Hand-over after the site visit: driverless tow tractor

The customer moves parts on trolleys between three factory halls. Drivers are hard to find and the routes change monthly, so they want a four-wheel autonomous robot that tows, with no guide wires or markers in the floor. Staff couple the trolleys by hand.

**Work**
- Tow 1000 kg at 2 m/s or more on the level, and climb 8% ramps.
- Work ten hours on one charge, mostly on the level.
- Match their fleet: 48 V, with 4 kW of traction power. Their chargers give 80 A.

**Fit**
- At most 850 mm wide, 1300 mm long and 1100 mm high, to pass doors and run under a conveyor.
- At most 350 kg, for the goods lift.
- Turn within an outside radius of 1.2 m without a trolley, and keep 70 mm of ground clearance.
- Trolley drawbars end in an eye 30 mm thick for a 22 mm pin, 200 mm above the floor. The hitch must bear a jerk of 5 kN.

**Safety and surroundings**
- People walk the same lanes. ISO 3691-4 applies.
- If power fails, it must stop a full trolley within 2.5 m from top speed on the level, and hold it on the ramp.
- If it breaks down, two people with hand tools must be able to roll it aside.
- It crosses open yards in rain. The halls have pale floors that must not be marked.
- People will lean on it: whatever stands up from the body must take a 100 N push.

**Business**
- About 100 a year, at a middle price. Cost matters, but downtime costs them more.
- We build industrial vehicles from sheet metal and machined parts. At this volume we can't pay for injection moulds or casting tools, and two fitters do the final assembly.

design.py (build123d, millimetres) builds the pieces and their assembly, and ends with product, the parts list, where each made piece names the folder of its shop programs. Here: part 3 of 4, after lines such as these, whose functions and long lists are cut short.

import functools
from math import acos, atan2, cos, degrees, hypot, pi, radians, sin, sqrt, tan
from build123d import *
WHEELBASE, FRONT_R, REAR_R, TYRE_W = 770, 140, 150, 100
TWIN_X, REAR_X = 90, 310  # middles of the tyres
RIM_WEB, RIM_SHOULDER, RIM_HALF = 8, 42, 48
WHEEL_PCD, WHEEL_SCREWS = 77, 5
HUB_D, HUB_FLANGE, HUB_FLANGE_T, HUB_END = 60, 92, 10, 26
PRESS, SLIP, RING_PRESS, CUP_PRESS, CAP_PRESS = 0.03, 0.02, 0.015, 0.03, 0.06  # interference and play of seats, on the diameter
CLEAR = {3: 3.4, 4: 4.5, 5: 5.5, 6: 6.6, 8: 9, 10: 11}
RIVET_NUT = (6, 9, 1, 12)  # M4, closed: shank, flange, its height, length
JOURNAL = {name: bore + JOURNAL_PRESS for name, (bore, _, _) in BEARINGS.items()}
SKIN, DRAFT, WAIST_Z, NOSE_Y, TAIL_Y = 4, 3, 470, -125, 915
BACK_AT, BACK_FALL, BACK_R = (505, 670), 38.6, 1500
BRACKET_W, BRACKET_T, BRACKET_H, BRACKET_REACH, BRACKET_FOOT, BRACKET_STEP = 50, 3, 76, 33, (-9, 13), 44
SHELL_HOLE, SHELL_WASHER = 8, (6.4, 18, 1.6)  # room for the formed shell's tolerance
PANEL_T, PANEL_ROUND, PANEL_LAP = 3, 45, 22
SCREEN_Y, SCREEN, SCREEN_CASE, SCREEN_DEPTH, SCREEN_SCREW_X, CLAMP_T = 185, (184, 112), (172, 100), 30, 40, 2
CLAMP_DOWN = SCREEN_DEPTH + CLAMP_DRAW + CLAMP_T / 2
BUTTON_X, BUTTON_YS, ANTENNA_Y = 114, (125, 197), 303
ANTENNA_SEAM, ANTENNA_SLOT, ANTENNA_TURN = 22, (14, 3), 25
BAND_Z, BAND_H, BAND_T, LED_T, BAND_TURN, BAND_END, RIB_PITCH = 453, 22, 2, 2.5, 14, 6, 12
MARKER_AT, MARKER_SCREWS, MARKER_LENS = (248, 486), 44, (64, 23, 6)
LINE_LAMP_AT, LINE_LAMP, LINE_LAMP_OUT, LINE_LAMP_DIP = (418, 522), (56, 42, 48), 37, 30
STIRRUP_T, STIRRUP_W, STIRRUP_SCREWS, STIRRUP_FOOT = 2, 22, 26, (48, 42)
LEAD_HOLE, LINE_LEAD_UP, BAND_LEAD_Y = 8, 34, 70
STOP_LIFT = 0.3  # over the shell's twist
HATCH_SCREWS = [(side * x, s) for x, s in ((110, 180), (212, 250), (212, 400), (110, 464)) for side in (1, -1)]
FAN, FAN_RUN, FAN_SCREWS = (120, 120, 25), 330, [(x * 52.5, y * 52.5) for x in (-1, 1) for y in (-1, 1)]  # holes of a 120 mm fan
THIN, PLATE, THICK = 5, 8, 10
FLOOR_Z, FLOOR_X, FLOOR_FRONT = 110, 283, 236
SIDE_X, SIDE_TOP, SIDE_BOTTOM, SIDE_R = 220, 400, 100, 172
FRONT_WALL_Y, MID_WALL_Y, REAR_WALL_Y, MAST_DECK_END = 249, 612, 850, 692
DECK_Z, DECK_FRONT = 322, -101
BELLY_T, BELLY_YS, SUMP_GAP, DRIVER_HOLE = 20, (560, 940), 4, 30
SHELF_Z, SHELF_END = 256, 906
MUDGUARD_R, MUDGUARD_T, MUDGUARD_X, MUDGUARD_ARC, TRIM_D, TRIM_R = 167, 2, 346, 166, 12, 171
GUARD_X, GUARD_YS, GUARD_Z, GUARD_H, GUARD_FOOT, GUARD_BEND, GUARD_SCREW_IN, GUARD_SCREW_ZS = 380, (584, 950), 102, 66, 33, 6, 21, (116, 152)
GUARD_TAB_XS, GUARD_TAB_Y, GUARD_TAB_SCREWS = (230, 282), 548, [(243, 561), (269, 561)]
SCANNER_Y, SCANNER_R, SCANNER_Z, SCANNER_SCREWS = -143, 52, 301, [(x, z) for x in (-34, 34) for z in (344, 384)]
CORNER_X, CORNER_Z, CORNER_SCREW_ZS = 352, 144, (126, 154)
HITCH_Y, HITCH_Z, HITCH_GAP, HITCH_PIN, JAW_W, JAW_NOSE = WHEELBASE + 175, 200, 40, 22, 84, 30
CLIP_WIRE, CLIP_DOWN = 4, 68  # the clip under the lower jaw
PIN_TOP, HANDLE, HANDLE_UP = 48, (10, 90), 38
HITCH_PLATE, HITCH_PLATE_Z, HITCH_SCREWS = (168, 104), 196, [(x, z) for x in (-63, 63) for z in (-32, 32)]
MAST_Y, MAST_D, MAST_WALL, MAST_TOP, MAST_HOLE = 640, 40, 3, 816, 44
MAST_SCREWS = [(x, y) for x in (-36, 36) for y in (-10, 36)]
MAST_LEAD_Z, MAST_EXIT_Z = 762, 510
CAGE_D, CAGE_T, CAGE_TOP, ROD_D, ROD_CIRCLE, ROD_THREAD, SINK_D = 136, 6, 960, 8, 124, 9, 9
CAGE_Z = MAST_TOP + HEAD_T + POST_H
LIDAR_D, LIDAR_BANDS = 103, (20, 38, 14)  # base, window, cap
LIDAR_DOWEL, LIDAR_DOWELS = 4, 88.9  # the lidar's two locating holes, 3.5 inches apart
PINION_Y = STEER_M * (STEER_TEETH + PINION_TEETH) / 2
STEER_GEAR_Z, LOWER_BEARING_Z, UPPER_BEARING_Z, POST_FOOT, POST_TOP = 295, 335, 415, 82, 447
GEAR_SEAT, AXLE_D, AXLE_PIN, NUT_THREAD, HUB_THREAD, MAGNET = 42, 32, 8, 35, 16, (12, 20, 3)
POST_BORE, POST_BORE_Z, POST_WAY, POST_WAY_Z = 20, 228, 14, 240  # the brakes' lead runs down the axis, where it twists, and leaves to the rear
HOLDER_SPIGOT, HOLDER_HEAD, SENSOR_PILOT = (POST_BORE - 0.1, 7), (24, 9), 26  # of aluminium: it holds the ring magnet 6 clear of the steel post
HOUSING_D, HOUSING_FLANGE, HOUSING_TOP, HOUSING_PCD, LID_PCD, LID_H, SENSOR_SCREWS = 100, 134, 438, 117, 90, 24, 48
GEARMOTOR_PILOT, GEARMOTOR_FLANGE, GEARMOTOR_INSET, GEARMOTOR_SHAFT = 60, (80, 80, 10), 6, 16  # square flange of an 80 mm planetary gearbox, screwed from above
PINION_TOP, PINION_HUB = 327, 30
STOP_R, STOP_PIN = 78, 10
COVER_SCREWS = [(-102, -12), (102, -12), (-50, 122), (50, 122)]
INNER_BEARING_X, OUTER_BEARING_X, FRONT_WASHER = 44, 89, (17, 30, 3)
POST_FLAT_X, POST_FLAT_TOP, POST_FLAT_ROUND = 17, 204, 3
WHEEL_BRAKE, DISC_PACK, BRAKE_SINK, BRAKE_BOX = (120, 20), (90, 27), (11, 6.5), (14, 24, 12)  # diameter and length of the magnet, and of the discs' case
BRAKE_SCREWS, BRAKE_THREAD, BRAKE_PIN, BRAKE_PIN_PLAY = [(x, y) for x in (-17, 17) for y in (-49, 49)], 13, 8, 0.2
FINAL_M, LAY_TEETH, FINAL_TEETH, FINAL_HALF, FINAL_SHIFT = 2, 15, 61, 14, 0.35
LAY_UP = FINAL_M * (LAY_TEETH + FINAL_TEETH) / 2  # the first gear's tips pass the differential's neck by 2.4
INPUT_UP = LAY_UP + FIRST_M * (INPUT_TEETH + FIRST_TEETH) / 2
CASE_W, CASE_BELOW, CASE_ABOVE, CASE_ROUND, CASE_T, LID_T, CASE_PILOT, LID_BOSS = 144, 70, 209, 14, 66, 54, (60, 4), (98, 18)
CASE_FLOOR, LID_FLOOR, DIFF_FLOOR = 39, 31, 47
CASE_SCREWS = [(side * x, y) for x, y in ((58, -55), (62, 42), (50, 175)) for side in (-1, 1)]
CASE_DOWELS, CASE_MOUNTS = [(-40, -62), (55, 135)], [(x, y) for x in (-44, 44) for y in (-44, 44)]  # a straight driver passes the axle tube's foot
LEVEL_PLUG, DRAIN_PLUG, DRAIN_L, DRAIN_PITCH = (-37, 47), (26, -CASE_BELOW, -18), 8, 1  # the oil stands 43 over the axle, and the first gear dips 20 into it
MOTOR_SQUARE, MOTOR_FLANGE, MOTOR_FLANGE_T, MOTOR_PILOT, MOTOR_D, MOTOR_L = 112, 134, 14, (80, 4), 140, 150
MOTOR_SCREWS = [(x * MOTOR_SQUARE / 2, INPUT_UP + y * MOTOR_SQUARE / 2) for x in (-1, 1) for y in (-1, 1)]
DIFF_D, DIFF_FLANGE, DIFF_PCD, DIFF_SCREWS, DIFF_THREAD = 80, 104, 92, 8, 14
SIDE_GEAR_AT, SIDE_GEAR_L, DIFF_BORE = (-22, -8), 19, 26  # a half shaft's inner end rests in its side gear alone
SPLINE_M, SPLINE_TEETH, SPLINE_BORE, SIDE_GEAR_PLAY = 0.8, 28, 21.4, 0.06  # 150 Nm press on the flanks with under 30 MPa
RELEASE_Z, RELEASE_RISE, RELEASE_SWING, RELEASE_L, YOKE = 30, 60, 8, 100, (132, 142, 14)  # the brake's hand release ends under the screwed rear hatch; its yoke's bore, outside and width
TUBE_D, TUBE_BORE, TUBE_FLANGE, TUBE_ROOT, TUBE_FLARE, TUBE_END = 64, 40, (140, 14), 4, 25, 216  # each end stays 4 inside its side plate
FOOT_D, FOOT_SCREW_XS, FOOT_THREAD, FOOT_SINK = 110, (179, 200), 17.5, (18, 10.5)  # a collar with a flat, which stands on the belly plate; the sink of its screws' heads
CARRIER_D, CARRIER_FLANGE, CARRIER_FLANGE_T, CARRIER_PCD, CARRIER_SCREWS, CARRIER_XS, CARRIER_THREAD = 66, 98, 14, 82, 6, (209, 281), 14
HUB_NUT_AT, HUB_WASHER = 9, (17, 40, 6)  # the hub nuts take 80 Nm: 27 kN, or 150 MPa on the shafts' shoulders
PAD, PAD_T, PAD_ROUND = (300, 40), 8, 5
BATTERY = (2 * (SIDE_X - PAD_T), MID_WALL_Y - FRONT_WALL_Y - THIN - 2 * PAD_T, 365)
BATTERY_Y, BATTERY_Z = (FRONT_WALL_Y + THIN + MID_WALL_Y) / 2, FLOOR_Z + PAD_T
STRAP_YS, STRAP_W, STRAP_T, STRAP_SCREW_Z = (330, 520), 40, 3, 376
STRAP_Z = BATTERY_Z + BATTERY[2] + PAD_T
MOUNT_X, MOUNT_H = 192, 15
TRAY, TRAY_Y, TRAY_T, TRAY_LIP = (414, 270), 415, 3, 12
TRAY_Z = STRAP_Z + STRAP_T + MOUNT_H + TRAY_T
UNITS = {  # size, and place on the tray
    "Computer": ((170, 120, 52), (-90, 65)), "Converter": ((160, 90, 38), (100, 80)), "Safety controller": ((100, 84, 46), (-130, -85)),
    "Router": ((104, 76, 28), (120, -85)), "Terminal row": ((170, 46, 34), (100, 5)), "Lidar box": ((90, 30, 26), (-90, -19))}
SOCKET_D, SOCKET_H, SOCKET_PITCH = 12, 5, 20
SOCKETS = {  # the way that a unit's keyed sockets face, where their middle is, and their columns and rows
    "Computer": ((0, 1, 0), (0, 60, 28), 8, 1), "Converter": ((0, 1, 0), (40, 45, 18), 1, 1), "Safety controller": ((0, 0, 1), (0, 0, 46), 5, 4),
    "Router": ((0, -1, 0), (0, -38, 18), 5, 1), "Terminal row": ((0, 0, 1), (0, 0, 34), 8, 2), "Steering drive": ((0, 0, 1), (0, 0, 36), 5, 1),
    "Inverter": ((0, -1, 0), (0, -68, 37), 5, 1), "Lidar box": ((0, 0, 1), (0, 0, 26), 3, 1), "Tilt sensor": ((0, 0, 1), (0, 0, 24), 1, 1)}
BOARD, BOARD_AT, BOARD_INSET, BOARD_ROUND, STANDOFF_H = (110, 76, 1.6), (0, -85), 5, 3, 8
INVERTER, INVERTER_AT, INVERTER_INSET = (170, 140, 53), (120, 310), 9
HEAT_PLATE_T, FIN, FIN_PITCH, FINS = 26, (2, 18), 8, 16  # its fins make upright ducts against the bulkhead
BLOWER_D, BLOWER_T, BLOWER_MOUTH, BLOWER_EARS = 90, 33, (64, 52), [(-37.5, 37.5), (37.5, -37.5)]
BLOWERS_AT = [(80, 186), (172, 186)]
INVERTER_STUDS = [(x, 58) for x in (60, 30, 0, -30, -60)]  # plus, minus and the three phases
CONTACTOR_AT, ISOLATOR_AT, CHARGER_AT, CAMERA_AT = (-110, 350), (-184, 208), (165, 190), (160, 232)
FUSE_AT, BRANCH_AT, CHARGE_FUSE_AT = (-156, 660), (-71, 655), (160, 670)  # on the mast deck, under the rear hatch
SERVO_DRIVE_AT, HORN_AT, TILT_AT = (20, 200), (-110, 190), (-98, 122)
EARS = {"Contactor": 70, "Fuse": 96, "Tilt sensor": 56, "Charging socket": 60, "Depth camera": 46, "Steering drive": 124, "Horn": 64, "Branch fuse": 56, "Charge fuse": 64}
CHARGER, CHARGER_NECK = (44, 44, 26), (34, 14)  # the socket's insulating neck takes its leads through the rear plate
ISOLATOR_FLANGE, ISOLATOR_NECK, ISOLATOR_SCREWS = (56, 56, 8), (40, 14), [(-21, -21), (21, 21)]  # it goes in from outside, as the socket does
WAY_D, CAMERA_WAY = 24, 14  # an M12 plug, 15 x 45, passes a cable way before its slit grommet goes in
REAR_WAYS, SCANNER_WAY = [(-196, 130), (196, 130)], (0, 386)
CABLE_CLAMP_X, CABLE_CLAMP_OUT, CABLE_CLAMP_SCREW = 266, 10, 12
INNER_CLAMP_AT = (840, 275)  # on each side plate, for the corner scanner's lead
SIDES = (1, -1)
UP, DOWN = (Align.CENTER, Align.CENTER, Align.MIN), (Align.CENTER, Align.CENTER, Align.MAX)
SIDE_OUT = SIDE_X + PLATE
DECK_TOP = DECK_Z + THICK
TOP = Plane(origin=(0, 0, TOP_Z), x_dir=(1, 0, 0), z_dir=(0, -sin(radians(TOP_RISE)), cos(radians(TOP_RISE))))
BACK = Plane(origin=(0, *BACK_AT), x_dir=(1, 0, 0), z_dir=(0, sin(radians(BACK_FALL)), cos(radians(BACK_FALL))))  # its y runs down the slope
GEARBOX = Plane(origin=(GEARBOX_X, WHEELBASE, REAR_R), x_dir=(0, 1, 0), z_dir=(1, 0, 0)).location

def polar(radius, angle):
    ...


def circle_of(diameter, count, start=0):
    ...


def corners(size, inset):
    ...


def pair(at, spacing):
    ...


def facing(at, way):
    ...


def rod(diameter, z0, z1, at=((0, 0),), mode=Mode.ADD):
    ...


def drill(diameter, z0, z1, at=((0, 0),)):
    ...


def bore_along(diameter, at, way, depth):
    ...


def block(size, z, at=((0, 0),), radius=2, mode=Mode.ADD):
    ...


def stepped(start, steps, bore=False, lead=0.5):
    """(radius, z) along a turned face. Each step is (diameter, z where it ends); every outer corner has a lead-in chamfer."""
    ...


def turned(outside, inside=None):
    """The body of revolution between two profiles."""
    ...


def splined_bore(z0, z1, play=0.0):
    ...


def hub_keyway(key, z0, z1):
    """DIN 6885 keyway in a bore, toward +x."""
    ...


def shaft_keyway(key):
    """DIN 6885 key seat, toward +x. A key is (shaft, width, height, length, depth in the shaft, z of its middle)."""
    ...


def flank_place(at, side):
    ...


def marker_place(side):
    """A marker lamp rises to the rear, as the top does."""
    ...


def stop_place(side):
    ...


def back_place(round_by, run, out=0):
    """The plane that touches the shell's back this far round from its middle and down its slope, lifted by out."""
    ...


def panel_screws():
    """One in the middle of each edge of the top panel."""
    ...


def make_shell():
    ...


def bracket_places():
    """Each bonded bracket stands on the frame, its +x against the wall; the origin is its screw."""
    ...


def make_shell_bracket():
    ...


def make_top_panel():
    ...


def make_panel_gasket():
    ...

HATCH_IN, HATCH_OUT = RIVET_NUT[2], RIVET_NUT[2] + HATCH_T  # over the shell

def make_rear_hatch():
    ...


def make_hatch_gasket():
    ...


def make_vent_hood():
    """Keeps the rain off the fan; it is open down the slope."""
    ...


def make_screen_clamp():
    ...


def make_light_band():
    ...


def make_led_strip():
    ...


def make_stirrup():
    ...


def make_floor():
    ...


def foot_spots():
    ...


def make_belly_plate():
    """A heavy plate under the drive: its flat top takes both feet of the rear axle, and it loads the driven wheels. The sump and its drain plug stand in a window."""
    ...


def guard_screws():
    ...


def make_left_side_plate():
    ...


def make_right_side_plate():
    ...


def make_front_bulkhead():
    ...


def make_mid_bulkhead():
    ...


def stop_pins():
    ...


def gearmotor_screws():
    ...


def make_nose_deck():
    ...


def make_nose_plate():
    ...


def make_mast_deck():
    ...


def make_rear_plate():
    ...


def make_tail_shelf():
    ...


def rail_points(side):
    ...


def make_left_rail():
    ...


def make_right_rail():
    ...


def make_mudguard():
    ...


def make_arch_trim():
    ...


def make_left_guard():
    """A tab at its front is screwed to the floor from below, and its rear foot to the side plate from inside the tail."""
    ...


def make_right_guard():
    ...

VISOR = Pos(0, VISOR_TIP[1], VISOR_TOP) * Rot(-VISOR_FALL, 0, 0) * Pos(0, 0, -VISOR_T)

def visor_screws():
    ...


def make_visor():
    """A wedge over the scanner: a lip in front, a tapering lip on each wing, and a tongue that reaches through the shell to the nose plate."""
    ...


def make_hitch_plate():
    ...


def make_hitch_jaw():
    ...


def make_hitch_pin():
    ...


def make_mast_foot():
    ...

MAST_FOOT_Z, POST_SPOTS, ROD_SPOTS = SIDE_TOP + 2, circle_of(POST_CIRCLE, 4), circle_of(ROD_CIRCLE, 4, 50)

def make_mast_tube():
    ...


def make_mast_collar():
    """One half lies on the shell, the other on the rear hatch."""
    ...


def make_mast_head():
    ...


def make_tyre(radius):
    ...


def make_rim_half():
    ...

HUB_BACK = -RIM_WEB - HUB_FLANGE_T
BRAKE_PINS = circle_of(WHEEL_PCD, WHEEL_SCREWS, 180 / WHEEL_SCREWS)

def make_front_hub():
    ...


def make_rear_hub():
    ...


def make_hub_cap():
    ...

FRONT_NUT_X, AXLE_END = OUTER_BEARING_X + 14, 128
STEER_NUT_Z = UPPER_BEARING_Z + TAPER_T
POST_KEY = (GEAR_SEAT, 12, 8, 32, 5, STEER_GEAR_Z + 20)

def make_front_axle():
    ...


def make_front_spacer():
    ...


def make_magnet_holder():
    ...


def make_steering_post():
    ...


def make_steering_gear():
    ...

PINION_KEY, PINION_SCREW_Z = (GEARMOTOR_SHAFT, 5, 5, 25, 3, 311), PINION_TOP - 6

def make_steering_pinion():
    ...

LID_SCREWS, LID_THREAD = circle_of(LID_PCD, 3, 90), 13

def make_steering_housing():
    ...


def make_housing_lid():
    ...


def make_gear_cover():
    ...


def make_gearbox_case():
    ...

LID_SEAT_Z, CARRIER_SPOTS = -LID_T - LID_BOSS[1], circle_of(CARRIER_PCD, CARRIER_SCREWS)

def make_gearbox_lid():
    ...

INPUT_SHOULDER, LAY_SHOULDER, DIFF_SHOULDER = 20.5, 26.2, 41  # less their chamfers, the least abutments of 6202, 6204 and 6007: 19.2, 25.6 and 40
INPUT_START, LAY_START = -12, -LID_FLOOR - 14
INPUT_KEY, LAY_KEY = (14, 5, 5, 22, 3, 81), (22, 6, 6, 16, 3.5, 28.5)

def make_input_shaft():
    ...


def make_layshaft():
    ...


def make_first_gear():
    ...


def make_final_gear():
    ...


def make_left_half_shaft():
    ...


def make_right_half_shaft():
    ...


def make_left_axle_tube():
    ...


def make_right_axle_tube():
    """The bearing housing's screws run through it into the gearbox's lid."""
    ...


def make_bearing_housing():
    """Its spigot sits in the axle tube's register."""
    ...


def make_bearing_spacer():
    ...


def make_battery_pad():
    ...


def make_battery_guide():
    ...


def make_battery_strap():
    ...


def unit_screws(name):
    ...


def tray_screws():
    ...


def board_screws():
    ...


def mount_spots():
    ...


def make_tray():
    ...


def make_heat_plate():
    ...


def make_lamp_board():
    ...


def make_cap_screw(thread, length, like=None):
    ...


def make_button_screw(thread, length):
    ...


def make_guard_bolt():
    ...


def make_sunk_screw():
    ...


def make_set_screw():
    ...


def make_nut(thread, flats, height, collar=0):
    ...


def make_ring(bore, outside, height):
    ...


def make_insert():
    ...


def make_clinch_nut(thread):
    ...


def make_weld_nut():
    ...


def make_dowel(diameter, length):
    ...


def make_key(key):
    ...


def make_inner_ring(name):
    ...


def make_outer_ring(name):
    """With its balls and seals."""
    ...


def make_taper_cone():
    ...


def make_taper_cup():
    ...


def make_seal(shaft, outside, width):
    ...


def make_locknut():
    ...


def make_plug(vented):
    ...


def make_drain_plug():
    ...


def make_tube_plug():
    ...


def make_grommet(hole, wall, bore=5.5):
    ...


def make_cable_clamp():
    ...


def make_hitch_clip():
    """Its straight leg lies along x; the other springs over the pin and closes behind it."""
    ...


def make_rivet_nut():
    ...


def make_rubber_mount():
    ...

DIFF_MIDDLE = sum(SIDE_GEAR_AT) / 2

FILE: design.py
def make_differential():
    with BuildPart() as carrier:
        turned(stepped(-DIFF_FLOOR - 14, [(JOURNAL["6007"], -DIFF_FLOOR), (DIFF_SHOULDER, -DIFF_FLOOR + 2), (DIFF_D - SLIP, -FINAL_HALF - 8), (DIFF_FLANGE, -FINAL_HALF),
                                          (DIFF_D - SLIP, FINAL_HALF + 2), (DIFF_SHOULDER, CASE_FLOOR), (JOURNAL["6007"], CASE_FLOOR + 14)]),
               stepped(-DIFF_FLOOR - 14, [(DIFF_BORE, SIDE_GEAR_AT[0] - SIDE_GEAR_L - 0.05), (68, SIDE_GEAR_AT[1] + SIDE_GEAR_L + 0.05), (DIFF_BORE, CASE_FLOOR + 14)], True, 0))
        with Locations((0, 0, DIFF_MIDDLE)):
            Cylinder(6, 70, rotation=(0, 90, 0))
        for side in SIDES:
            with Locations(facing((side * 17, 0, DIFF_MIDDLE), (side, 0, 0))):
                Cone(11, 17.5, 11, align=UP)
        drill(CLEAR[6], -FINAL_HALF - 8, -FINAL_HALF, circle_of(DIFF_PCD, DIFF_SCREWS))
    return carrier.part


def make_side_gear():
    with BuildPart() as gear:
        turned([(15, 0), (15, 3.2), (28, 10.9), (28, 14), (20, 14), (20, SIDE_GEAR_L)])
        drill(SPLINE_BORE, 0, SIDE_GEAR_L)
        splined_bore(0, SIDE_GEAR_L, SIDE_GEAR_PLAY)
    return gear.part


def make_motor_stator():
    with BuildPart() as motor:
        block((MOTOR_FLANGE, MOTOR_FLANGE, MOTOR_FLANGE_T), 0, radius=10)
        rod(MOTOR_PILOT[0] - 0.05, 0.5 - MOTOR_PILOT[1], 0)
        rod(MOTOR_D - 14, 0, MOTOR_L)
        with Locations((0, 0, MOTOR_FLANGE_T + 4)):
            with PolarLocations(MOTOR_D / 2 - 6, 20):
                Box(12, 4, MOTOR_L - 26, align=UP)
        with Locations((0, MOTOR_D / 2 + 5, 50)):
            Box(48, 30, 60)
        drill(25.1, -MOTOR_PILOT[1], MOTOR_L)
        drill(81, 16, MOTOR_L - 14)
        drill(CLEAR[8], 0, MOTOR_FLANGE_T, corners((MOTOR_SQUARE, MOTOR_SQUARE), 0))
    return motor.part


def make_motor_rotor():
    with BuildPart() as rotor:
        turned(stepped(0, [(25, 16.05), (80, MOTOR_L - 14.05), (25, MOTOR_L), (15, MOTOR_L + 60)], lead=0))
        drill(INPUT_KEY[0], 0, 34)
        hub_keyway(INPUT_KEY, 0, 34)
    return rotor.part


def make_brake_magnet():
    lug, swing = 34, radians(RELEASE_SWING)
    stops = (18.3, RELEASE_Z - YOKE[2] / 2), (RELEASE_Z + YOKE[2] / 2 / cos(swing) + lug * tan(swing), 46)
    with BuildPart() as magnet:
        turned(stepped(18.3, [(127, 46)], lead=1), stepped(18.3, [(32, 46)], True))
        rod(11, 0, 20, circle_of(112, 3, 90))
        rod(10, 46, 50, [(0, 44)])
        with Locations(Rot(0, 0, RELEASE_RISE)):  # the hand release's pivots and stops
            for side in SIDES:
                with Locations(facing((0, side * 60, RELEASE_Z), (0, side, 0))):
                    Cylinder(4, 12, align=UP)
                for low, high in stops:
                    with Locations((lug, side * 58, low)):
                        Box(8, 16, high - low, align=(Align.MAX, Align.CENTER, Align.MIN))
    return magnet.part


def make_release_lever():
    """Pushed outward, it draws the brake's plate back and locks there. Its tie rods and lock aren't drawn"""
    with BuildPart() as lever:
        rod(YOKE[1], -YOKE[2] / 2, YOKE[2] / 2)
        drill(YOKE[0], -YOKE[2] / 2, YOKE[2] / 2)
        split(bisect_by=Plane.YZ.offset(-8))
        bore_along(8.1, (0, -YOKE[1], 0), (0, 1, 0), 2 * YOKE[1])
        with Locations(facing((YOKE[0] / 2 + 1, 0, 0), (1, 0, 0))):
            Cylinder(5, RELEASE_L - YOKE[0] / 2, align=UP)
        with Locations((RELEASE_L, 0, 0)):
            Sphere(12)
    return lever.part


def make_brake_plate():
    with BuildPart() as plate:
        turned(stepped(10, [(124, 18)]), stepped(10, [(50, 18)], True))
        drill(11, 10, 18, circle_of(112, 3, 90))
    return plate.part


def make_brake_disc():
    with BuildPart() as disc:
        turned(stepped(0.2, [(96, 9.8), (28, 20)], lead=0), stepped(0.2, [(15, 20)], True, 0))
    return disc.part


def make_motor_encoder():
    with BuildPart() as encoder:
        turned(stepped(46, [(48, 66)], lead=1))
        drill(15.4, 46, 62)
    return encoder.part


MAGNET_END = POST_FLAT_X + WHEEL_BRAKE[1]
PACK_END = MAGNET_END + DISC_PACK[1]


def make_wheel_brake():
    """Its terminal box lies toward +x. Opposite, a cam that takes a hex key holds it open; its springs, plates and cam aren't drawn"""
    with BuildPart() as brake:
        turned(stepped(POST_FLAT_X, [(WHEEL_BRAKE[0], MAGNET_END), (DISC_PACK[0], PACK_END)]),
               stepped(POST_FLAT_X, [(AXLE_D + 0.1, MAGNET_END + 3), (DISC_PACK[0] - 6, PACK_END - 2), (HUB_D + 10, PACK_END)], True))
        block(BRAKE_BOX, POST_FLAT_X + 1, [(WHEEL_BRAKE[0] / 2 + 5, 0)])
        with Locations(facing((1 - WHEEL_BRAKE[0] / 2, 0, POST_FLAT_X + WHEEL_BRAKE[1] / 2), (-1, 0, 0))):
            Cylinder(6, 4, align=UP)
        with BuildSketch(Plane.YZ.offset(-WHEEL_BRAKE[0] / 2 - 3)):
            with Locations((0, POST_FLAT_X + WHEEL_BRAKE[1] / 2)):
                RegularPolygon(3, 6, major_radius=False)
        extrude(amount=6, mode=Mode.SUBTRACT)
        drill(CLEAR[6], POST_FLAT_X, MAGNET_END, BRAKE_SCREWS)
        drill(BRAKE_SINK[0], MAGNET_END - BRAKE_SINK[1], MAGNET_END, BRAKE_SCREWS)
    return brake.part


def make_wheel_brake_discs():
    """Three friction discs and their carrier, drawn as one"""
    start, hub = MAGNET_END + 3.05, TWIN_X + HUB_BACK
    with BuildPart() as discs:
        turned(stepped(start, [(DISC_PACK[0] - 7, PACK_END - 2.05), (HUB_D + 9, PACK_END + 1), (DISC_PACK[0] - 2, hub)]), stepped(start, [(HUB_D + 1, hub)], True))
        rod(BRAKE_PIN, hub, hub + HUB_FLANGE_T - 2, BRAKE_PINS)
        chamfer(discs.edges().group_by(Axis.Z)[-1], 1)
    return discs.part


def make_steering_gearbox():
    with BuildPart() as case:
        turned(stepped(-3, [(GEARMOTOR_PILOT - 0.05, 0), (78, 78)]))
        block(GEARMOTOR_FLANGE, 0, radius=4)
        block((62, 62, 22), 78, radius=5)
        drill(20.1, -3, 100)
        drill(60, 10, 60)
        drill(CLEAR[6], 0, GEARMOTOR_FLANGE[2], corners(GEARMOTOR_FLANGE, GEARMOTOR_INSET))
    return case.part


def make_steering_output():
    with BuildPart() as shaft:
        turned(stepped(STEER_GEAR_Z, [(GEARMOTOR_SHAFT - SLIP, PINION_TOP), (20, DECK_TOP + 10.05), (58, DECK_TOP + 59.95)], lead=0))
        shaft_keyway(PINION_KEY)
    return shaft.part


def make_servo_stator():
    with BuildPart() as servo:
        block((60, 60, 92), 100, radius=8)
        block((56, 56, 20), 192, radius=10)
        with Locations((0, 35, 175), (0, 33, 202)):
            Box(20, 14, 16)
        drill(20.1, 100, 108)
        drill(34, 108, 186)
    return servo.part


def make_servo_rotor():
    with BuildPart() as rotor:
        turned(stepped(60.5, [(20, 108.05), (33, 185.95)], lead=0))
    return rotor.part


def socket_spots(name):
    way, (x, y, z), columns, rows = SOCKETS[name]
    return [((x + SOCKET_PITCH * (i - (columns - 1) / 2), y + SOCKET_PITCH * (k - (rows - 1) / 2), z), way) for k in range(rows) for i in range(columns)]


def sockets(name):
    with Locations(*[facing(at, way) for at, way in socket_spots(name)]):
        Cylinder(SOCKET_D / 2, SOCKET_H, align=UP)
        Box(SOCKET_D / 2 + 1.5, 3, SOCKET_H, align=(Align.MIN, Align.CENTER, Align.MIN))


def make_eared(name, size, ear=4, screw=5):
    """A boxed unit on a foot with two screw holes."""
    with BuildPart() as unit:
        block((EARS[name] + 14, min(size[1], 30), ear), 0, radius=4)
        block(size, 0, radius=min(size[:2]) / (2.05 if name == "Horn" else 8))
        drill(CLEAR[screw], 0, ear, pair((0, 0), EARS[name]))
        if name in SOCKETS:
            sockets(name)
    return unit.part


def make_charging_socket():
    body = make_eared("Charging socket", CHARGER)
    with BuildPart() as socket:
        add(body)
        rod(CHARGER_NECK[0], -CHARGER_NECK[1], 0)
        rod(38, CHARGER[2], CHARGER[2] + 4)  # its sprung cap
        block((16, 8, 5), CHARGER[2], [(0, 18)])
    return socket.part


def make_blower():
    """It draws in on top and blows along +y. Its wheel isn't drawn"""
    with BuildPart() as blower:
        for inset, mode in ((0, Mode.ADD), (2, Mode.SUBTRACT)):
            rod(BLOWER_D - 2 * inset, inset, BLOWER_T - inset, mode=mode)
            with Locations((BLOWER_D / 2 - inset, 0, inset)):
                Box(BLOWER_MOUTH[0] - 2 * inset, BLOWER_MOUTH[1], BLOWER_T - 2 * inset, align=(Align.MAX, Align.MIN, Align.MIN), mode=mode)
        drill(60, BLOWER_T - 2, BLOWER_T)
        rod(36, 0, BLOWER_T - 8)
        for x, y in BLOWER_EARS:
            with BuildSketch():
                SlotCenterPoint((0.9 * x, 0.9 * y), (x, y), 10)
            extrude(amount=4)
        drill(CLEAR[4], 0, 4, BLOWER_EARS)
    return blower.part


def make_fan():
    """Its wheel is drawn as one with its frame"""
    with BuildPart() as fan:
        block(FAN, -FAN[2], radius=6)
        drill(FAN[0] - 4, -FAN[2], 0)
        rod(44, -FAN[2], -3)
        with Locations((0, 0, -FAN[2])):
            with PolarLocations(40, 4):
                Box(38, 4, 3, align=UP)
        with Locations(*[Rot(0, 0, 360 * k / 7) * Pos(37, 0, -12) * Rot(35, 0, 0) for k in range(7)]):
            Box(36, 24, 1.5)
        drill(CLEAR[4], -FAN[2], 0, FAN_SCREWS)
    return fan.part


def make_angle_sensor():
    with BuildPart() as sensor:
        block((SENSOR_SCREWS + 10, 14, 4), 0, radius=5)
        rod(38, 0, 18)
        rod(SENSOR_PILOT - 0.1, -4, 0)
        drill(MAGNET[0], -4, 18)
        drill(CLEAR[4], 0, 4, pair((0, 0), SENSOR_SCREWS))
    return sensor.part


def make_isolator():
    with BuildPart() as switch:
        block(ISOLATOR_FLANGE, 0, radius=6)
        rod(ISOLATOR_NECK[0], -ISOLATOR_NECK[1], 26)
        block((9, 34, 16), 26, radius=4)
        drill(CLEAR[5], 0, ISOLATOR_FLANGE[2], ISOLATOR_SCREWS)
    return switch.part


def make_depth_camera():
    with BuildPart() as camera:
        block((90, 25, 25), 0, radius=12)
        drill(9, 24, 25, [(-30, 0), (-12, 0), (20, 0), (33, 0)])
        drill(4, 0, 8, pair((0, 0), EARS["Depth camera"]))
    return camera.part


def make_unit(name):
    size, _ = UNITS[name]
    with BuildPart() as unit:
        block(size, 0)
        sockets(name)
        if name in ("Computer", "Converter"):  # cooling fins
            with Locations((0, 0, size[2])):
                with GridLocations(size[0] / 14, 0, 12, 1):
                    Box(size[0] / 40, size[1], 6, align=DOWN, mode=Mode.SUBTRACT)
        drill(4, 0, 8, unit_screws(name))
    return unit.part


def make_inverter():
    with BuildPart() as inverter:
        block((*INVERTER[:2], 8), 0, radius=6)
        block((INVERTER[0] - 34, INVERTER[1] - 4, INVERTER[2] - 8), 8, radius=6)
        rod(16, INVERTER[2], INVERTER[2] + 8, INVERTER_STUDS)
        sockets("Inverter")
        drill(CLEAR[5], 0, 8, corners(INVERTER, INVERTER_INSET))
    return inverter.part


# Keyed, touch-proof sockets: plus, minus, CAN, minus of the charger, minus of the branch. The plug of the plus has a free lane between the two fuse holders.
BATTERY_POLES, POLE_Z = (-105, 90, 62, 130, 35), 450


def make_battery():
    with BuildPart() as pack:
        block(BATTERY, 0, radius=6)
        with Locations(*[(x, BATTERY[1] / 2, POLE_Z - BATTERY_Z) for x in BATTERY_POLES]):
            Cylinder(12, 14, rotation=(-90, 0, 0), align=UP)
        with Locations(*[(side * BATTERY[0] / 2, 0, BATTERY[2] - 50) for side in SIDES]):
            Box(50, 110, 34, mode=Mode.SUBTRACT)
    return pack.part

def make_scanner():
    back = DECK_FRONT - SCANNER_Y
    with BuildPart() as scanner:
        turned([(SCANNER_R - 12, 0), (SCANNER_R - 8, 3), (SCANNER_R - 1, 34), (SCANNER_R, 54), (SCANNER_R - 4, 54), (SCANNER_R - 6, 50), (21, 50), (21, 96), (42, 98), (42, 104), (34, 112)])
        with Locations((0, back, 14)):
            Box(96, back, 40, align=(Align.CENTER, Align.MAX, Align.MIN))
            Box(88, 12, 84, align=(Align.CENTER, Align.MAX, Align.MIN))
        split(bisect_by=Plane.XZ.offset(-back))
        rod(7, 50, 54, [polar(36, turn) for turn in (200, 270, 340)])  # screw heads in its tub
        for x, z in SCANNER_SCREWS:
            bore_along(5, (x, back, z - SCANNER_Z), (0, -1, 0), 10)
    return scanner.part


def make_corner_scanner():
    """Its own z points away from the guard, and its y is up."""
    with BuildPart() as scanner:
        with Locations((0, 0, 2)):
            Cylinder(23, 50, rotation=(90, 0, 0))
        fillet(scanner.edges().filter_by(GeomType.CIRCLE), 8)
        split(bisect_by=Plane.XY)
        with Locations((0, -4, 10)):
            Cylinder(30, 6, rotation=(90, 0, 0), mode=Mode.SUBTRACT)
            Cylinder(9, 6, rotation=(90, 0, 0))
        drill(4, 0, 8, [(0, z - CORNER_Z) for z in CORNER_SCREW_ZS])
    return scanner.part


def make_lidar_base():
    with BuildPart() as base:
        turned(stepped(0, [(LIDAR_D, LIDAR_BANDS[0])], lead=1))
        drill(6.35, 0, 8)
        drill(LIDAR_DOWEL + 0.1, 0, 5.5, pair((0, 0), LIDAR_DOWELS))
    return base.part


def make_lidar_cap():
    with BuildPart() as cap:
        rod(LIDAR_D, 0, LIDAR_BANDS[2])
        fillet(cap.edges().sort_by(Axis.Z)[-1], 4)
    return cap.part


def make_screen():
    with BuildPart() as screen:
        block((*SCREEN, 2), 0, radius=5)
        block((*SCREEN_CASE, SCREEN_DEPTH), -SCREEN_DEPTH, radius=3)
        block((SCREEN[0] - 28, SCREEN[1] - 24, 1), 1, radius=1, mode=Mode.SUBTRACT)
        drill(4, -SCREEN_DEPTH, 8 - SCREEN_DEPTH, pair((0, 0), 2 * SCREEN_SCREW_X))
    return screen.part


def make_button():
    with BuildPart() as button:
        turned([(6, -20), (6, 0), (7.5, 0), (7.5, 1), (6.5, 2), (4.5, 2), (4.5, 3)])
    return button.part


def make_antenna():
    with BuildPart() as antenna:
        turned([(8, -16), (8, 0), (26, 0), (26, ANTENNA_SEAM - 1), (25.2, ANTENNA_SEAM - 1), (25.2, ANTENNA_SEAM), (26, ANTENNA_SEAM), (21.5, 66)])
        fillet(antenna.edges().sort_by(Axis.Z)[-1], 6)
        with Locations(Rot(0, 0, ANTENNA_TURN) * Pos(0, -26, 2)):
            Box(ANTENNA_SLOT[0], 8, ANTENNA_SLOT[1], align=UP, mode=Mode.SUBTRACT)
    return antenna.part


def make_stop_body():
    with BuildPart() as body:
        turned([(11, -44), (11, 0), (14, 0), (14, 1), (30, 1), (30, 2.5), (27, 4), (14, 4), (14, 9)])
    return body.part


def make_stop_head():
    with BuildPart() as head:
        turned([(10, 9), (10, 13), (18, 14), (18, 19), (15, 23), (8, 25)])
    return head.part


def make_marker_base():
    with BuildPart() as base:
        block((68, 26, 9), 0, radius=10)
        block(MARKER_LENS, 8, radius=9, mode=Mode.SUBTRACT)
        drill(4, 0, 7, pair((0, 0), MARKER_SCREWS))
    return base.part


def make_marker_lens():
    with BuildPart() as lens:
        block(MARKER_LENS, 8, radius=9)
        fillet(lens.edges().group_by(Axis.Z)[-1], 3)
        with Locations(*[(x, 0, 10) for x in (-16, 0, 16)]):
            Sphere(6.5, arc_size1=0, align=UP)
    return lens.part


def make_line_lamp():
    with BuildPart() as lamp:
        block(LINE_LAMP, -LINE_LAMP[2] / 2, radius=6)
        chamfer(lamp.edges().group_by(Axis.Z)[0], 4)
        block((LINE_LAMP[0] - 10, LINE_LAMP[1] - 12, 3), LINE_LAMP[2] / 2 - 3, radius=8, mode=Mode.SUBTRACT)
        for side in SIDES:
            bore_along(5, (side * LINE_LAMP[0] / 2, 0, 0), (-side, 0, 0), 8)
    return lamp.part


def make_line_lens():
    with BuildPart() as lens:
        block((LINE_LAMP[0] - 10, LINE_LAMP[1] - 12, 4), LINE_LAMP[2] / 2 - 3, radius=8)
    return lens.part


if __name__ == "__main__":
    # ---- Where things stand
    flip, quarter = Rot(180, 0, 0), Rot(0, 0, 90)
    across = {1: Plane.YZ.location, -1: Rot(0, 0, 180) * Plane.YZ.location}  # own z points out of that side
    upright = lambda y: Plane.XZ.offset(-y).location  # own z points forward from y
    rearward = lambda at, y: Plane((at[0], y, at[1]), (-1, 0, 0), (0, 1, 0)).location
    front_axle = {side: Pos(0, 0, FRONT_R) * across[side] for side in SIDES}
    rear_axle = {side: Pos(0, WHEELBASE, REAR_R) * across[side] for side in SIDES}
    wheels = [front_axle[side] * Pos(0, 0, TWIN_X) for side in SIDES] + [rear_axle[side] * Pos(0, 0, REAR_X) for side in SIDES]
    wheel_brakes = [front_axle[1], front_axle[-1] * Rot(0, 0, 180)]
    lay, drive = GEARBOX * Pos(0, LAY_UP) * quarter, GEARBOX * Pos(0, INPUT_UP) * quarter
    motor, rotor = GEARBOX * Pos(0, INPUT_UP, CASE_T), drive * Pos(0, 0, CASE_T)
    brake, gearmotor = motor * Pos(0, 0, MOTOR_L), Pos(0, PINION_Y, DECK_TOP)
    release = brake * Rot(0, 0, RELEASE_RISE) * Pos(0, 0, RELEASE_Z)
    panel, tray = TOP.location * Pos(0, 0, RIVET_NUT[2]), Pos(0, TRAY_Y, TRAY_Z)
    screen = panel * Pos(0, SCREEN_Y, PANEL_T)
    buttons = [panel * Pos(side * BUTTON_X, y) for side in SIDES for y in BUTTON_YS]
    stops = [stop_place(side) * Pos(0, 0, STOP_LIFT) for side in SIDES]
    markers, stirrups = [marker_place(side) for side in SIDES], [flank_place(LINE_LAMP_AT, side) for side in SIDES]
    line_lamps = [place * Pos(0, 0, LINE_LAMP_OUT) * Rot(LINE_LAMP_DIP, 0, 0) for place in stirrups]
    brackets, cage, lidar = bracket_places(), Pos(0, MAST_Y, CAGE_Z), Pos(0, MAST_Y, CAGE_Z + CAGE_T)
    mast_ways = [facing((0, MAST_Y + side * MAST_D / 2, z), (0, side, 0)) for side, z in zip(SIDES, (MAST_LEAD_Z, MAST_EXIT_Z))]
    mast_run = lambda out: (MAST_Y - BACK_AT[0] - out * sin(radians(BACK_FALL))) / cos(radians(BACK_FALL))
    collars = [back_place(0, mast_run(out + PANEL_T / 2), out) * Rot(0, 0, turn) for out, turn in ((0, 0), (HATCH_OUT, 180))]
    hatch_nuts, vent = [back_place(*at) for at in HATCH_SCREWS], back_place(0, FAN_RUN)
    fan = vent * Pos(0, 0, sqrt((BACK_R + HATCH_IN) ** 2 - (FAN[0] / 2) ** 2) - BACK_R)
    pin = Pos(0, HITCH_Y, HITCH_Z + HITCH_GAP / 2 + THICK)
    tab_screws = {side: [Pos(side * x, y, FLOOR_Z) for x, y in GUARD_TAB_SCREWS] for side in SIDES}
    foot_screws = {side: [across[side] * Pos(side * y, z, SIDE_OUT + THIN) for y, z in guard_screws()] for side in SIDES}
    rear_face, mid_face = REAR_WALL_Y + THICK, MID_WALL_Y + THIN
    cable_clamps = [rearward((side * CABLE_CLAMP_X, REAR_WAYS[1][1]), GUARD_YS[1]) for side in SIDES]
    cable_clamps += [Plane((side * SIDE_X, *INNER_CLAMP_AT), (0, 0, side), (-side, 0, 0)).location for side in SIDES]
    rail_ends = [facing(p[i], p[i] - p[j]) for p in map(rail_points, SIDES) for i, j in ((0, 1), (-1, -2))]
    pads = [Pos(0, y, z) for z in (FLOOR_Z, STRAP_Z - PAD_T) for y in STRAP_YS]
    guides = [*(across[-side] * Pos(-side * BATTERY_Y, 150, -SIDE_X) for side in SIDES), rearward((0, 200), FRONT_WALL_Y + THIN), upright(MID_WALL_Y) * Pos(0, 200)]
    blowers = [rearward(at, mid_face) for at in BLOWERS_AT]
    bearings = {
        "6205": [*(front_axle[side] * Pos(0, 0, INNER_BEARING_X) for side in SIDES), *(rear_axle[side] * Pos(0, 0, x) for side in SIDES for x in (CARRIER_XS[0], CARRIER_XS[1] - 15))],
        "6204": [*(front_axle[side] * Pos(0, 0, OUTER_BEARING_X) for side in SIDES), lay * Pos(0, 0, CASE_FLOOR), lay * Pos(0, 0, LAY_START)],
        "6007": [GEARBOX * Pos(0, 0, CASE_FLOOR), GEARBOX * Pos(0, 0, -DIFF_FLOOR - 14)], "6202": [drive * Pos(0, 0, CASE_FLOOR), drive * Pos(0, 0, INPUT_START)]}
    tapers = [Pos(0, 0, LOWER_BEARING_Z), Pos(0, 0, STEER_NUT_Z) * flip]
    eared = {"Contactor": rearward(CONTACTOR_AT, mid_face), "Fuse": Pos(*FUSE_AT, SIDE_TOP), "Charging socket": rearward(CHARGER_AT, rear_face),
             "Steering drive": Pos(*SERVO_DRIVE_AT, DECK_TOP), "Horn": Pos(*HORN_AT, DECK_TOP), "Branch fuse": Pos(*BRANCH_AT, SIDE_TOP) * quarter,
             "Charge fuse": Pos(*CHARGE_FUSE_AT, SIDE_TOP), "Tilt sensor": Pos(*TILT_AT, DECK_TOP)}
    inverter, isolator, camera = rearward(INVERTER_AT, mid_face + HEAT_PLATE_T), rearward(ISOLATOR_AT, rear_face), rearward(CAMERA_AT, rear_face)

    def spread(part, places):
        return [place * part for place in places]

    def grid(frames, points, z, turn=Location()):
        return [frame * Pos(x, y, z) * turn for frame in frames for x, y in points]

    here = [Location()]
    mudguard_places = [Pos(x, WHEELBASE, REAR_R) * across[1] for x in (SIDE_OUT, -MUDGUARD_X)]
    trim_x = MUDGUARD_X + sqrt(TRIM_D ** 2 / 4 - (TRIM_R - MUDGUARD_R - MUDGUARD_T) ** 2)

    assembly = Compound(children=[
        Pos(0, 0, FLOOR_Z - THIN) * make_floor(),  # Floor-1
        Pos(SIDE_X, 0, 0) * across[1] * make_left_side_plate(),  # Left side plate-1
        Pos(-SIDE_X, 0, 0) * across[1] * make_right_side_plate(),  # Right side plate-1
        upright(FRONT_WALL_Y + THIN) * make_front_bulkhead(),  # Front bulkhead-1
        upright(mid_face) * make_mid_bulkhead(),  # Mid bulkhead-1
        upright(rear_face) * make_rear_plate(),  # Rear plate-1
        Pos(0, 0, SHELF_Z - THIN) * make_tail_shelf(),  # Tail shelf-1
        Pos(0, 0, SIDE_TOP - PLATE) * make_mast_deck(),  # Mast deck-1
        Pos(0, 0, DECK_Z) * make_nose_deck(),  # Nose deck-1
        upright(DECK_FRONT + PLATE) * make_nose_plate(),  # Nose plate-1
        make_left_rail(),  # Left rail-1
        make_right_rail(),  # Right rail-1
        Pos(0, 0, SIDE_BOTTOM - BELLY_T) * make_belly_plate(),  # Belly plate-1
        *spread(make_tube_plug(), rail_ends),  # Tube plug
        *spread(make_mudguard(), mudguard_places),  # Mudguard
        *spread(make_arch_trim(), [rear_axle[side] * Pos(0, 0, trim_x) for side in SIDES]),  # Arch trim
        Pos(0, 0, GUARD_Z) * make_left_guard(),  # Left guard-1
        Pos(0, 0, GUARD_Z) * make_right_guard(),  # Right guard-1
        *spread(make_weld_nut(), [place for side in SIDES for place in tab_screws[side] + foot_screws[side]]),  # Guard nut
        *spread(make_guard_bolt(), [place for side in SIDES for place in grid(tab_screws[side], [(0, 0)], -2 * THIN, flip) + grid(foot_screws[side], [(0, 0)], -THIN - PLATE, flip)]),  # Guard screw
        *spread(make_cable_clamp(), cable_clamps),  # Cable clamp
        *spread(make_button_screw(4, 8), grid(cable_clamps, [(0, CABLE_CLAMP_SCREW)], 3)),  # Clamp screw
        *spread(make_grommet(WAY_D, THICK), [rearward(at, rear_face) for at in REAR_WAYS]),  # Plate grommet
        *spread(make_corner_scanner(), [rearward((side * CORNER_X, CORNER_Z), GUARD_YS[1]) for side in SIDES]),  # Corner scanner
        *spread(make_button_screw(4, 10), [facing((side * CORNER_X, GUARD_YS[1] - THIN, z), (0, -1, 0)) for side in SIDES for z in CORNER_SCREW_ZS]),  # Corner screw
        rearward((0, HITCH_PLATE_Z), rear_face) * make_hitch_plate(),  # Hitch plate-1
        *spread(make_hitch_jaw(), [Pos(0, HITCH_Y, z) for z in (HITCH_Z - HITCH_GAP / 2 - THICK, HITCH_Z + HITCH_GAP / 2)]),  # Hitch jaw
        pin * make_hitch_pin(),  # Hitch pin-1
        pin * facing((-HANDLE[1] / 2, 0, HANDLE_UP), (1, 0, 0)) * make_dowel(*HANDLE),  # Hitch handle-1
        pin * Pos(0, 0, -CLIP_DOWN) * make_hitch_clip(),  # Hitch clip-1
        *spread(make_cap_screw(10, 20), grid([rearward((0, HITCH_PLATE_Z), rear_face)], HITCH_SCREWS, THICK)),  # Hitch screw

        *spread(make_tyre(FRONT_R), wheels[:2]),  # Front tyre
        *spread(make_tyre(REAR_R), wheels[2:]),  # Rear tyre
        *spread(make_rim_half(), [wheel * turn for wheel in wheels for turn in (flip, Location())]),  # Rim half
        *spread(make_cap_screw(8, 25), grid(wheels, circle_of(WHEEL_PCD, WHEEL_SCREWS), RIM_WEB)),  # Wheel screw
        *spread(make_front_hub(), wheels[:2]),  # Front hub
        *spread(make_rear_hub(), wheels[2:]),  # Rear hub
        *spread(make_hub_cap(), grid(wheels, [(0, 0)], HUB_END)),  # Hub cap
        *spread(make_nut(16, 24, 14.8, 4.8), [*grid(wheels[:2], [(0, 0)], FRONT_NUT_X + FRONT_WASHER[2] - TWIN_X), *grid(wheels[2:], [(0, 0)], HUB_NUT_AT + HUB_WASHER[2])]),  # Hub nut
        *spread(make_ring(*HUB_WASHER), grid(wheels[2:], [(0, 0)], HUB_NUT_AT)),  # Hub washer
        *spread(make_ring(*FRONT_WASHER), grid(wheels[:2], [(0, 0)], FRONT_NUT_X - TWIN_X)),  # Axle washer
        *spread(make_front_spacer(), front_axle.values()),  # Front spacer
        *spread(make_inner_ring("6205"), bearings["6205"]),  # Bearing 6205 inner
        *spread(make_outer_ring("6205"), bearings["6205"]),  # Bearing 6205 outer
        *spread(make_inner_ring("6204"), bearings["6204"]),  # Bearing 6204 inner
        *spread(make_outer_ring("6204"), bearings["6204"]),  # Bearing 6204 outer
        *spread(make_inner_ring("6007"), bearings["6007"]),  # Bearing 6007 inner
        *spread(make_outer_ring("6007"), bearings["6007"]),  # Bearing 6007 outer
        *spread(make_inner_ring("6202"), bearings["6202"]),  # Bearing 6202 inner
        *spread(make_outer_ring("6202"), bearings["6202"]),  # Bearing 6202 outer

        quarter * make_steering_post(),  # Steering post-1
        front_axle[1] * make_front_axle(),  # Front axle-1
        facing((0, -HUB_D / 2, FRONT_R), (0, 1, 0)) * make_ring(5, AXLE_PIN, HUB_D),  # Axle pin-1
        *spread(make_wheel_brake(), wheel_brakes),  # Wheel brake
        *spread(make_wheel_brake_discs(), front_axle.values()),  # Wheel brake discs
        *spread(make_cap_screw(6, 25), grid(wheel_brakes, BRAKE_SCREWS, MAGNET_END - BRAKE_SINK[1])),  # Brake screw
        facing((0, HUB_D / 2, POST_WAY_Z), (0, 1, 0)) * make_grommet(POST_WAY, 8),  # Post grommet-1
        quarter * make_steering_gear(),  # Steering gear-1
        quarter * make_key(POST_KEY),  # Post key-1
        *spread(make_dowel(STOP_PIN, 20), [*grid(here, stop_pins(), DECK_Z - 8), Pos(0, -STOP_R, DECK_Z - 21)]),  # Stop pin
        make_steering_housing(),  # Steering housing-1
        *spread(make_taper_cone(), tapers),  # Taper cone
        *spread(make_taper_cup(), tapers),  # Taper cup
        Pos(0, 0, LOWER_BEARING_Z - 11) * make_seal(HUB_D, 85, 10),  # Post seal-1
        Pos(0, 0, STEER_NUT_Z) * make_locknut(),  # Locknut-1
        *spread(make_cap_screw(8, 20), grid(here, circle_of(HOUSING_PCD, 6), DECK_TOP + THICK)),  # Housing screw
        make_housing_lid(),  # Housing lid-1
        *spread(make_cap_screw(4, 35), grid(here, LID_SCREWS, HOUSING_TOP + LID_H)),  # Lid screw
        Pos(0, 0, POST_TOP) * make_magnet_holder(),  # Magnet holder-1
        Pos(0, 0, POST_TOP + HOLDER_HEAD[1] - MAGNET[2]) * make_ring(*MAGNET),  # Sensor magnet-1
        Pos(0, 0, HOUSING_TOP + LID_H) * make_angle_sensor(),  # Angle sensor-1
        *spread(make_cap_screw(4, 8), grid(here, pair((0, 0), SENSOR_SCREWS), HOUSING_TOP + LID_H + 4)),  # Sensor screw
        gearmotor * make_steering_gearbox(),  # Steering gearbox-1
        Pos(0, PINION_Y) * make_steering_output(),  # Steering output-1
        gearmotor * make_servo_stator(),  # Servo stator-1
        gearmotor * make_servo_rotor(),  # Servo rotor-1
        Pos(0, PINION_Y) * make_steering_pinion(),  # Steering pinion-1
        Pos(0, PINION_Y) * make_key(PINION_KEY),  # Pinion key-1
        facing((0, PINION_Y + (GEARMOTOR_SHAFT - SLIP) / 2 + 8, PINION_SCREW_Z), (0, 1, 0)) * make_set_screw(),  # Pinion screw-1
        *spread(make_cap_screw(6, 20), grid(here, gearmotor_screws(), DECK_TOP + GEARMOTOR_FLANGE[2])),  # Gearmotor screw
        make_gear_cover(),  # Gear cover-1
        *spread(make_insert(), grid(here, COVER_SCREWS, DECK_Z)),  # Cover insert
        *spread(make_cap_screw(4, 16), grid(here, COVER_SCREWS, DECK_TOP)),  # Cover screw

        GEARBOX * make_gearbox_case(),  # Gearbox case-1
        GEARBOX * make_gearbox_lid(),  # Gearbox lid-1
        *spread(make_dowel(6, 18), grid([GEARBOX], CASE_DOWELS, -9)),  # Case dowel
        *spread(make_cap_screw(8, 70), grid([GEARBOX], CASE_SCREWS, -LID_T, flip)),  # Case screw
        *spread(make_cap_screw(8, 30), grid([GEARBOX], CASE_MOUNTS, CASE_T + TUBE_FLANGE[1])),  # Gearbox screw
        GEARBOX * facing((0, CASE_ABOVE, CASE_FLOOR / 2), (0, 1, 0)) * make_plug(True),  # Breather-1
        GEARBOX * Pos(*LEVEL_PLUG, -LID_T) * flip * make_plug(False),  # Oil plug-1
        GEARBOX * facing(DRAIN_PLUG, (0, -1, 0)) * make_drain_plug(),  # Drain plug-1
        *spread(make_seal(25, 40, 7), [GEARBOX * Pos(0, 0, CASE_FLOOR + 16), GEARBOX * Pos(0, 0, -DIFF_FLOOR - 23)]),  # Shaft seal
        drive * Pos(0, 0, CASE_FLOOR + 12) * make_seal(15, 26, 7),  # Input seal-1
        drive * make_input_shaft(),  # Input shaft-1
        drive * make_key(INPUT_KEY),  # Input key-1
        lay * make_layshaft(),  # Layshaft-1
        lay * make_key(LAY_KEY),  # Layshaft key-1
        lay * make_first_gear(),  # First gear-1
        GEARBOX * quarter * make_final_gear(),  # Final gear-1
        GEARBOX * make_differential(),  # Differential-1
        *spread(make_side_gear(), [GEARBOX * Pos(0, 0, SIDE_GEAR_AT[1]), GEARBOX * Pos(0, 0, SIDE_GEAR_AT[0]) * flip]),  # Side gear
        *spread(make_cap_screw(6, 20), grid([GEARBOX], circle_of(DIFF_PCD, DIFF_SCREWS), -FINAL_HALF - 8, flip)),  # Gear screw
        motor * make_motor_stator(),  # Motor stator-1
        rotor * make_motor_rotor(),  # Motor rotor-1
        brake * make_brake_disc(),  # Brake disc-1
        brake * make_brake_plate(),  # Brake plate-1
        brake * make_brake_magnet(),  # Brake magnet-1
        release * make_release_lever(),  # Release lever-1
        brake * make_motor_encoder(),  # Motor encoder-1
        *spread(make_cap_screw(8, 30), grid([GEARBOX], MOTOR_SCREWS, CASE_T + MOTOR_FLANGE_T)),  # Motor screw
        rear_axle[1] * make_left_half_shaft(),  # Left half shaft-1
        rear_axle[-1] * make_right_half_shaft(),  # Right half shaft-1
        *spread(make_bearing_housing(), rear_axle.values()),  # Bearing housing
        *spread(make_bearing_spacer(), rear_axle.values()),  # Bearing spacer
        rear_axle[1] * make_left_axle_tube(),  # Left axle tube-1
        rear_axle[-1] * make_right_axle_tube(),  # Right axle tube-1
        *spread(make_cap_screw(8, 25), grid([rear_axle[1]], CARRIER_SPOTS, TUBE_END + CARRIER_FLANGE_T)),  # Axle screw
        *spread(make_cap_screw(8, 80), grid([rear_axle[-1]], CARRIER_SPOTS, TUBE_END + CARRIER_FLANGE_T)),  # Long axle screw
        *spread(make_cap_screw(10, 25), grid(here, foot_spots(), SIDE_BOTTOM - BELLY_T + FOOT_SINK[1], flip)),  # Foot screw

        *spread(make_battery_pad(), pads),  # Battery pad
        *spread(make_battery_guide(), guides),  # Battery guide
        Pos(0, BATTERY_Y, BATTERY_Z) * make_battery(),  # Battery-1
        *spread(make_battery_strap(), [Pos(0, y, STRAP_Z) for y in STRAP_YS]),  # Battery strap
        *spread(make_button_screw(8, 12), [facing((side * (SIDE_OUT + STRAP_T), y, STRAP_SCREW_Z), (side, 0, 0)) for side in SIDES for y in STRAP_YS]),  # Strap screw
        *spread(make_rubber_mount(), grid([tray], mount_spots(), -TRAY_T - MOUNT_H)),  # Rubber mount
        *spread(make_clinch_nut(5), grid([Pos(0, TRAY_Y, STRAP_Z)], mount_spots(), 0, flip)),  # Strap nut
        tray * Pos(0, 0, -TRAY_T) * make_tray(),  # Tray-1
        *spread(make_button_screw(5, 8), grid([tray], mount_spots(), 0)),  # Tray screw
        tray * Pos(*UNITS["Computer"][1]) * make_unit("Computer"),  # Computer-1
        tray * Pos(*UNITS["Converter"][1]) * make_unit("Converter"),  # Converter-1
        tray * Pos(*UNITS["Safety controller"][1]) * make_unit("Safety controller"),  # Safety controller-1
        tray * Pos(*UNITS["Router"][1]) * make_unit("Router"),  # Router-1
        tray * Pos(*UNITS["Terminal row"][1]) * make_unit("Terminal row"),  # Terminal row-1
        tray * Pos(*UNITS["Lidar box"][1]) * make_unit("Lidar box"),  # Lidar box-1
        *spread(make_button_screw(4, 10), grid([tray], tray_screws(), -TRAY_T, flip)),  # Unit screw
        *spread(make_ring(3, 4.2, STANDOFF_H), grid([tray], board_screws(), -TRAY_T)),  # Standoff
        tray * Pos(*BOARD_AT, STANDOFF_H - TRAY_T) * make_lamp_board(),  # Lamp board-1
        *spread(make_cap_screw(3, 6), grid([tray], board_screws(), STANDOFF_H - TRAY_T + BOARD[2])),  # Board screw
        rearward(INVERTER_AT, mid_face) * make_heat_plate(),  # Heat plate-1
        inverter * make_inverter(),  # Inverter-1
        *spread(make_cap_screw(5, 40), grid([inverter], corners(INVERTER, INVERTER_INSET), 8)),  # Inverter screw
        *spread(make_blower(), blowers),  # Blower
        *spread(make_cap_screw(4, 10), grid(blowers, BLOWER_EARS, 4)),  # Blower screw
        eared["Contactor"] * make_eared("Contactor", (54, 60, 62)),  # Contactor-1
        eared["Fuse"] * make_eared("Fuse", (70, 40, 62)),  # Fuse box-1
        eared["Charging socket"] * make_charging_socket(),  # Charging socket-1
        eared["Steering drive"] * make_eared("Steering drive", (108, 70, 36)),  # Steering drive-1
        eared["Horn"] * make_eared("Horn", (48, 48, 34)),  # Horn-1
        eared["Branch fuse"] * make_eared("Branch fuse", (40, 36, 52)),  # Branch fuse-1
        eared["Charge fuse"] * make_eared("Charge fuse", (48, 32, 40)),  # Charge fuse-1
        eared["Tilt sensor"] * make_eared("Tilt sensor", (40, 40, 24)),  # Tilt sensor-1
        *spread(make_cap_screw(5, 10), [spot for name, place in eared.items() for spot in grid([place], pair((0, 0), EARS[name]), 4)]),  # Ear screw
        isolator * make_isolator(),  # Isolator-1
        *spread(make_button_screw(5, 16), grid([isolator], ISOLATOR_SCREWS, ISOLATOR_FLANGE[2])),  # Isolator screw
        camera * make_depth_camera(),  # Depth camera-1
        *spread(make_button_screw(4, 16), grid([rearward(CAMERA_AT, REAR_WALL_Y)], pair((0, 0), EARS["Depth camera"]), 0, flip)),  # Camera screw
        Pos(0, SCANNER_Y, SCANNER_Z) * make_scanner(),  # Safety scanner-1
        *spread(make_cap_screw(5, 16), [rearward(at, DECK_FRONT + PLATE) for at in SCANNER_SCREWS]),  # Scanner screw

        make_shell(),  # Shell-1
        *spread(make_shell_bracket(), brackets),  # Shell bracket
        *spread(make_clinch_nut(6), grid(brackets, [(0, 0)], BRACKET_T)),  # Bracket nut
        *spread(make_button_screw(6, 20), grid(brackets[:2], [(0, 0)], -THICK - SHELL_WASHER[2], flip)),  # Nose screw
        *spread(make_button_screw(6, 16), grid(brackets[2:], [(0, 0)], -THIN - SHELL_WASHER[2], flip)),  # Shell screw
        *spread(make_ring(*SHELL_WASHER), grid(brackets[:2], [(0, 0)], -THICK, flip) + grid(brackets[2:], [(0, 0)], -THIN, flip)),  # Shell washer
        panel * make_top_panel(),  # Top panel-1
        TOP.location * make_panel_gasket(),  # Panel gasket-1
        *spread(make_rivet_nut(), grid([TOP.location], panel_screws(), 0) + hatch_nuts),  # Panel nut
        *spread(make_sunk_screw(), grid([panel], panel_screws(), PANEL_T)),  # Panel screw
        BACK.location * make_rear_hatch(),  # Rear hatch-1
        BACK.location * make_hatch_gasket(),  # Hatch gasket-1
        *spread(make_button_screw(4, 12), grid(hatch_nuts, [(0, 0)], HATCH_OUT)),  # Hatch screw
        vent * make_vent_hood(),  # Vent hood-1
        *spread(make_insert(), grid([vent], FAN_SCREWS, HATCH_OUT - 0.7, flip)),  # Hood insert
        fan * make_fan(),  # Fan-1
        *spread(make_cap_screw(4, 35), grid([fan], FAN_SCREWS, -FAN[2], flip)),  # Fan screw
        screen * make_screen(),  # Touchscreen-1
        screen * Pos(0, 0, -CLAMP_DOWN) * make_screen_clamp(),  # Screen clamp-1
        *spread(make_button_screw(4, 8), grid([screen], pair((0, 0), 2 * SCREEN_SCREW_X), -CLAMP_DOWN - CLAMP_T / 2, flip)),  # Screen screw
        *spread(make_button(), grid(buttons, [(0, 0)], PANEL_T)),  # Button
        *spread(make_nut(12, 14, 3), grid(buttons, [(0, 0)], -3)),  # Button nut
        panel * Pos(0, ANTENNA_Y, PANEL_T) * make_antenna(),  # Antenna-1
        panel * Pos(0, ANTENNA_Y, -8) * make_nut(16, 24, 8),  # Antenna nut-1
        *spread(make_stop_body(), stops),  # Stop switch
        *spread(make_stop_head(), stops),  # Stop head
        *spread(make_nut(22, 27, 6), grid(stops, [(0, 0)], -SKIN - 2 * STOP_LIFT - 6)),  # Stop nut
        Pos(0, 0, BAND_Z) * make_led_strip(),  # LED strip-1
        Pos(0, 0, BAND_Z) * make_light_band(),  # Light band-1
        *spread(make_marker_base(), markers),  # Marker base
        *spread(make_marker_lens(), markers),  # Marker lens
        *spread(make_button_screw(4, 10), grid(markers, pair((0, 0), MARKER_SCREWS), -SKIN, flip)),  # Marker screw
        *spread(make_stirrup(), stirrups),  # Stirrup
        *spread(make_button_screw(5, 16), grid(stirrups, pair((0, 0), STIRRUP_SCREWS), STIRRUP_T)),  # Stirrup screw
        *spread(make_ring(5.3, 10, 1), grid(stirrups, pair((0, 0), STIRRUP_SCREWS), -SKIN, flip)),  # Stirrup washer
        *spread(make_nut(5, 8, 4.7, 1.5), grid(stirrups, pair((0, 0), STIRRUP_SCREWS), -SKIN - 1, flip)),  # Stirrup nut

        *spread(make_grommet(LEAD_HOLE, SKIN, 4.5), grid(stirrups, [(0, LINE_LEAD_UP)], 0)),  # Lamp grommet
        *spread(make_line_lamp(), line_lamps),  # Line lamp
        *spread(make_line_lens(), line_lamps),  # Line lens
        *spread(make_button_screw(5, 8), [lamp * facing((side * (LINE_LAMP[0] / 2 + STIRRUP_T), 0, 0), (side, 0, 0)) for lamp in line_lamps for side in SIDES]),  # Pivot screw
        VISOR * make_visor(),  # Visor-1
        *spread(make_button_screw(6, 10), [facing(at, (0, -1, 0)) for at in visor_screws()]),  # Visor screw

        Pos(0, MAST_Y, SIDE_TOP) * make_mast_foot(),  # Mast foot-1
        Pos(0, MAST_Y, MAST_FOOT_Z) * make_mast_tube(),  # Mast tube-1
        *spread(make_cap_screw(8, 16), grid([Pos(0, MAST_Y)], MAST_SCREWS, SIDE_TOP + PLATE)),  # Mast screw
        *spread(make_mast_collar(), collars),  # Mast collar
        *spread(make_grommet(WAY_D, MAST_WALL + 5), mast_ways),  # Mast grommet
        Pos(0, MAST_Y, MAST_TOP) * make_mast_head(),  # Mast head-1
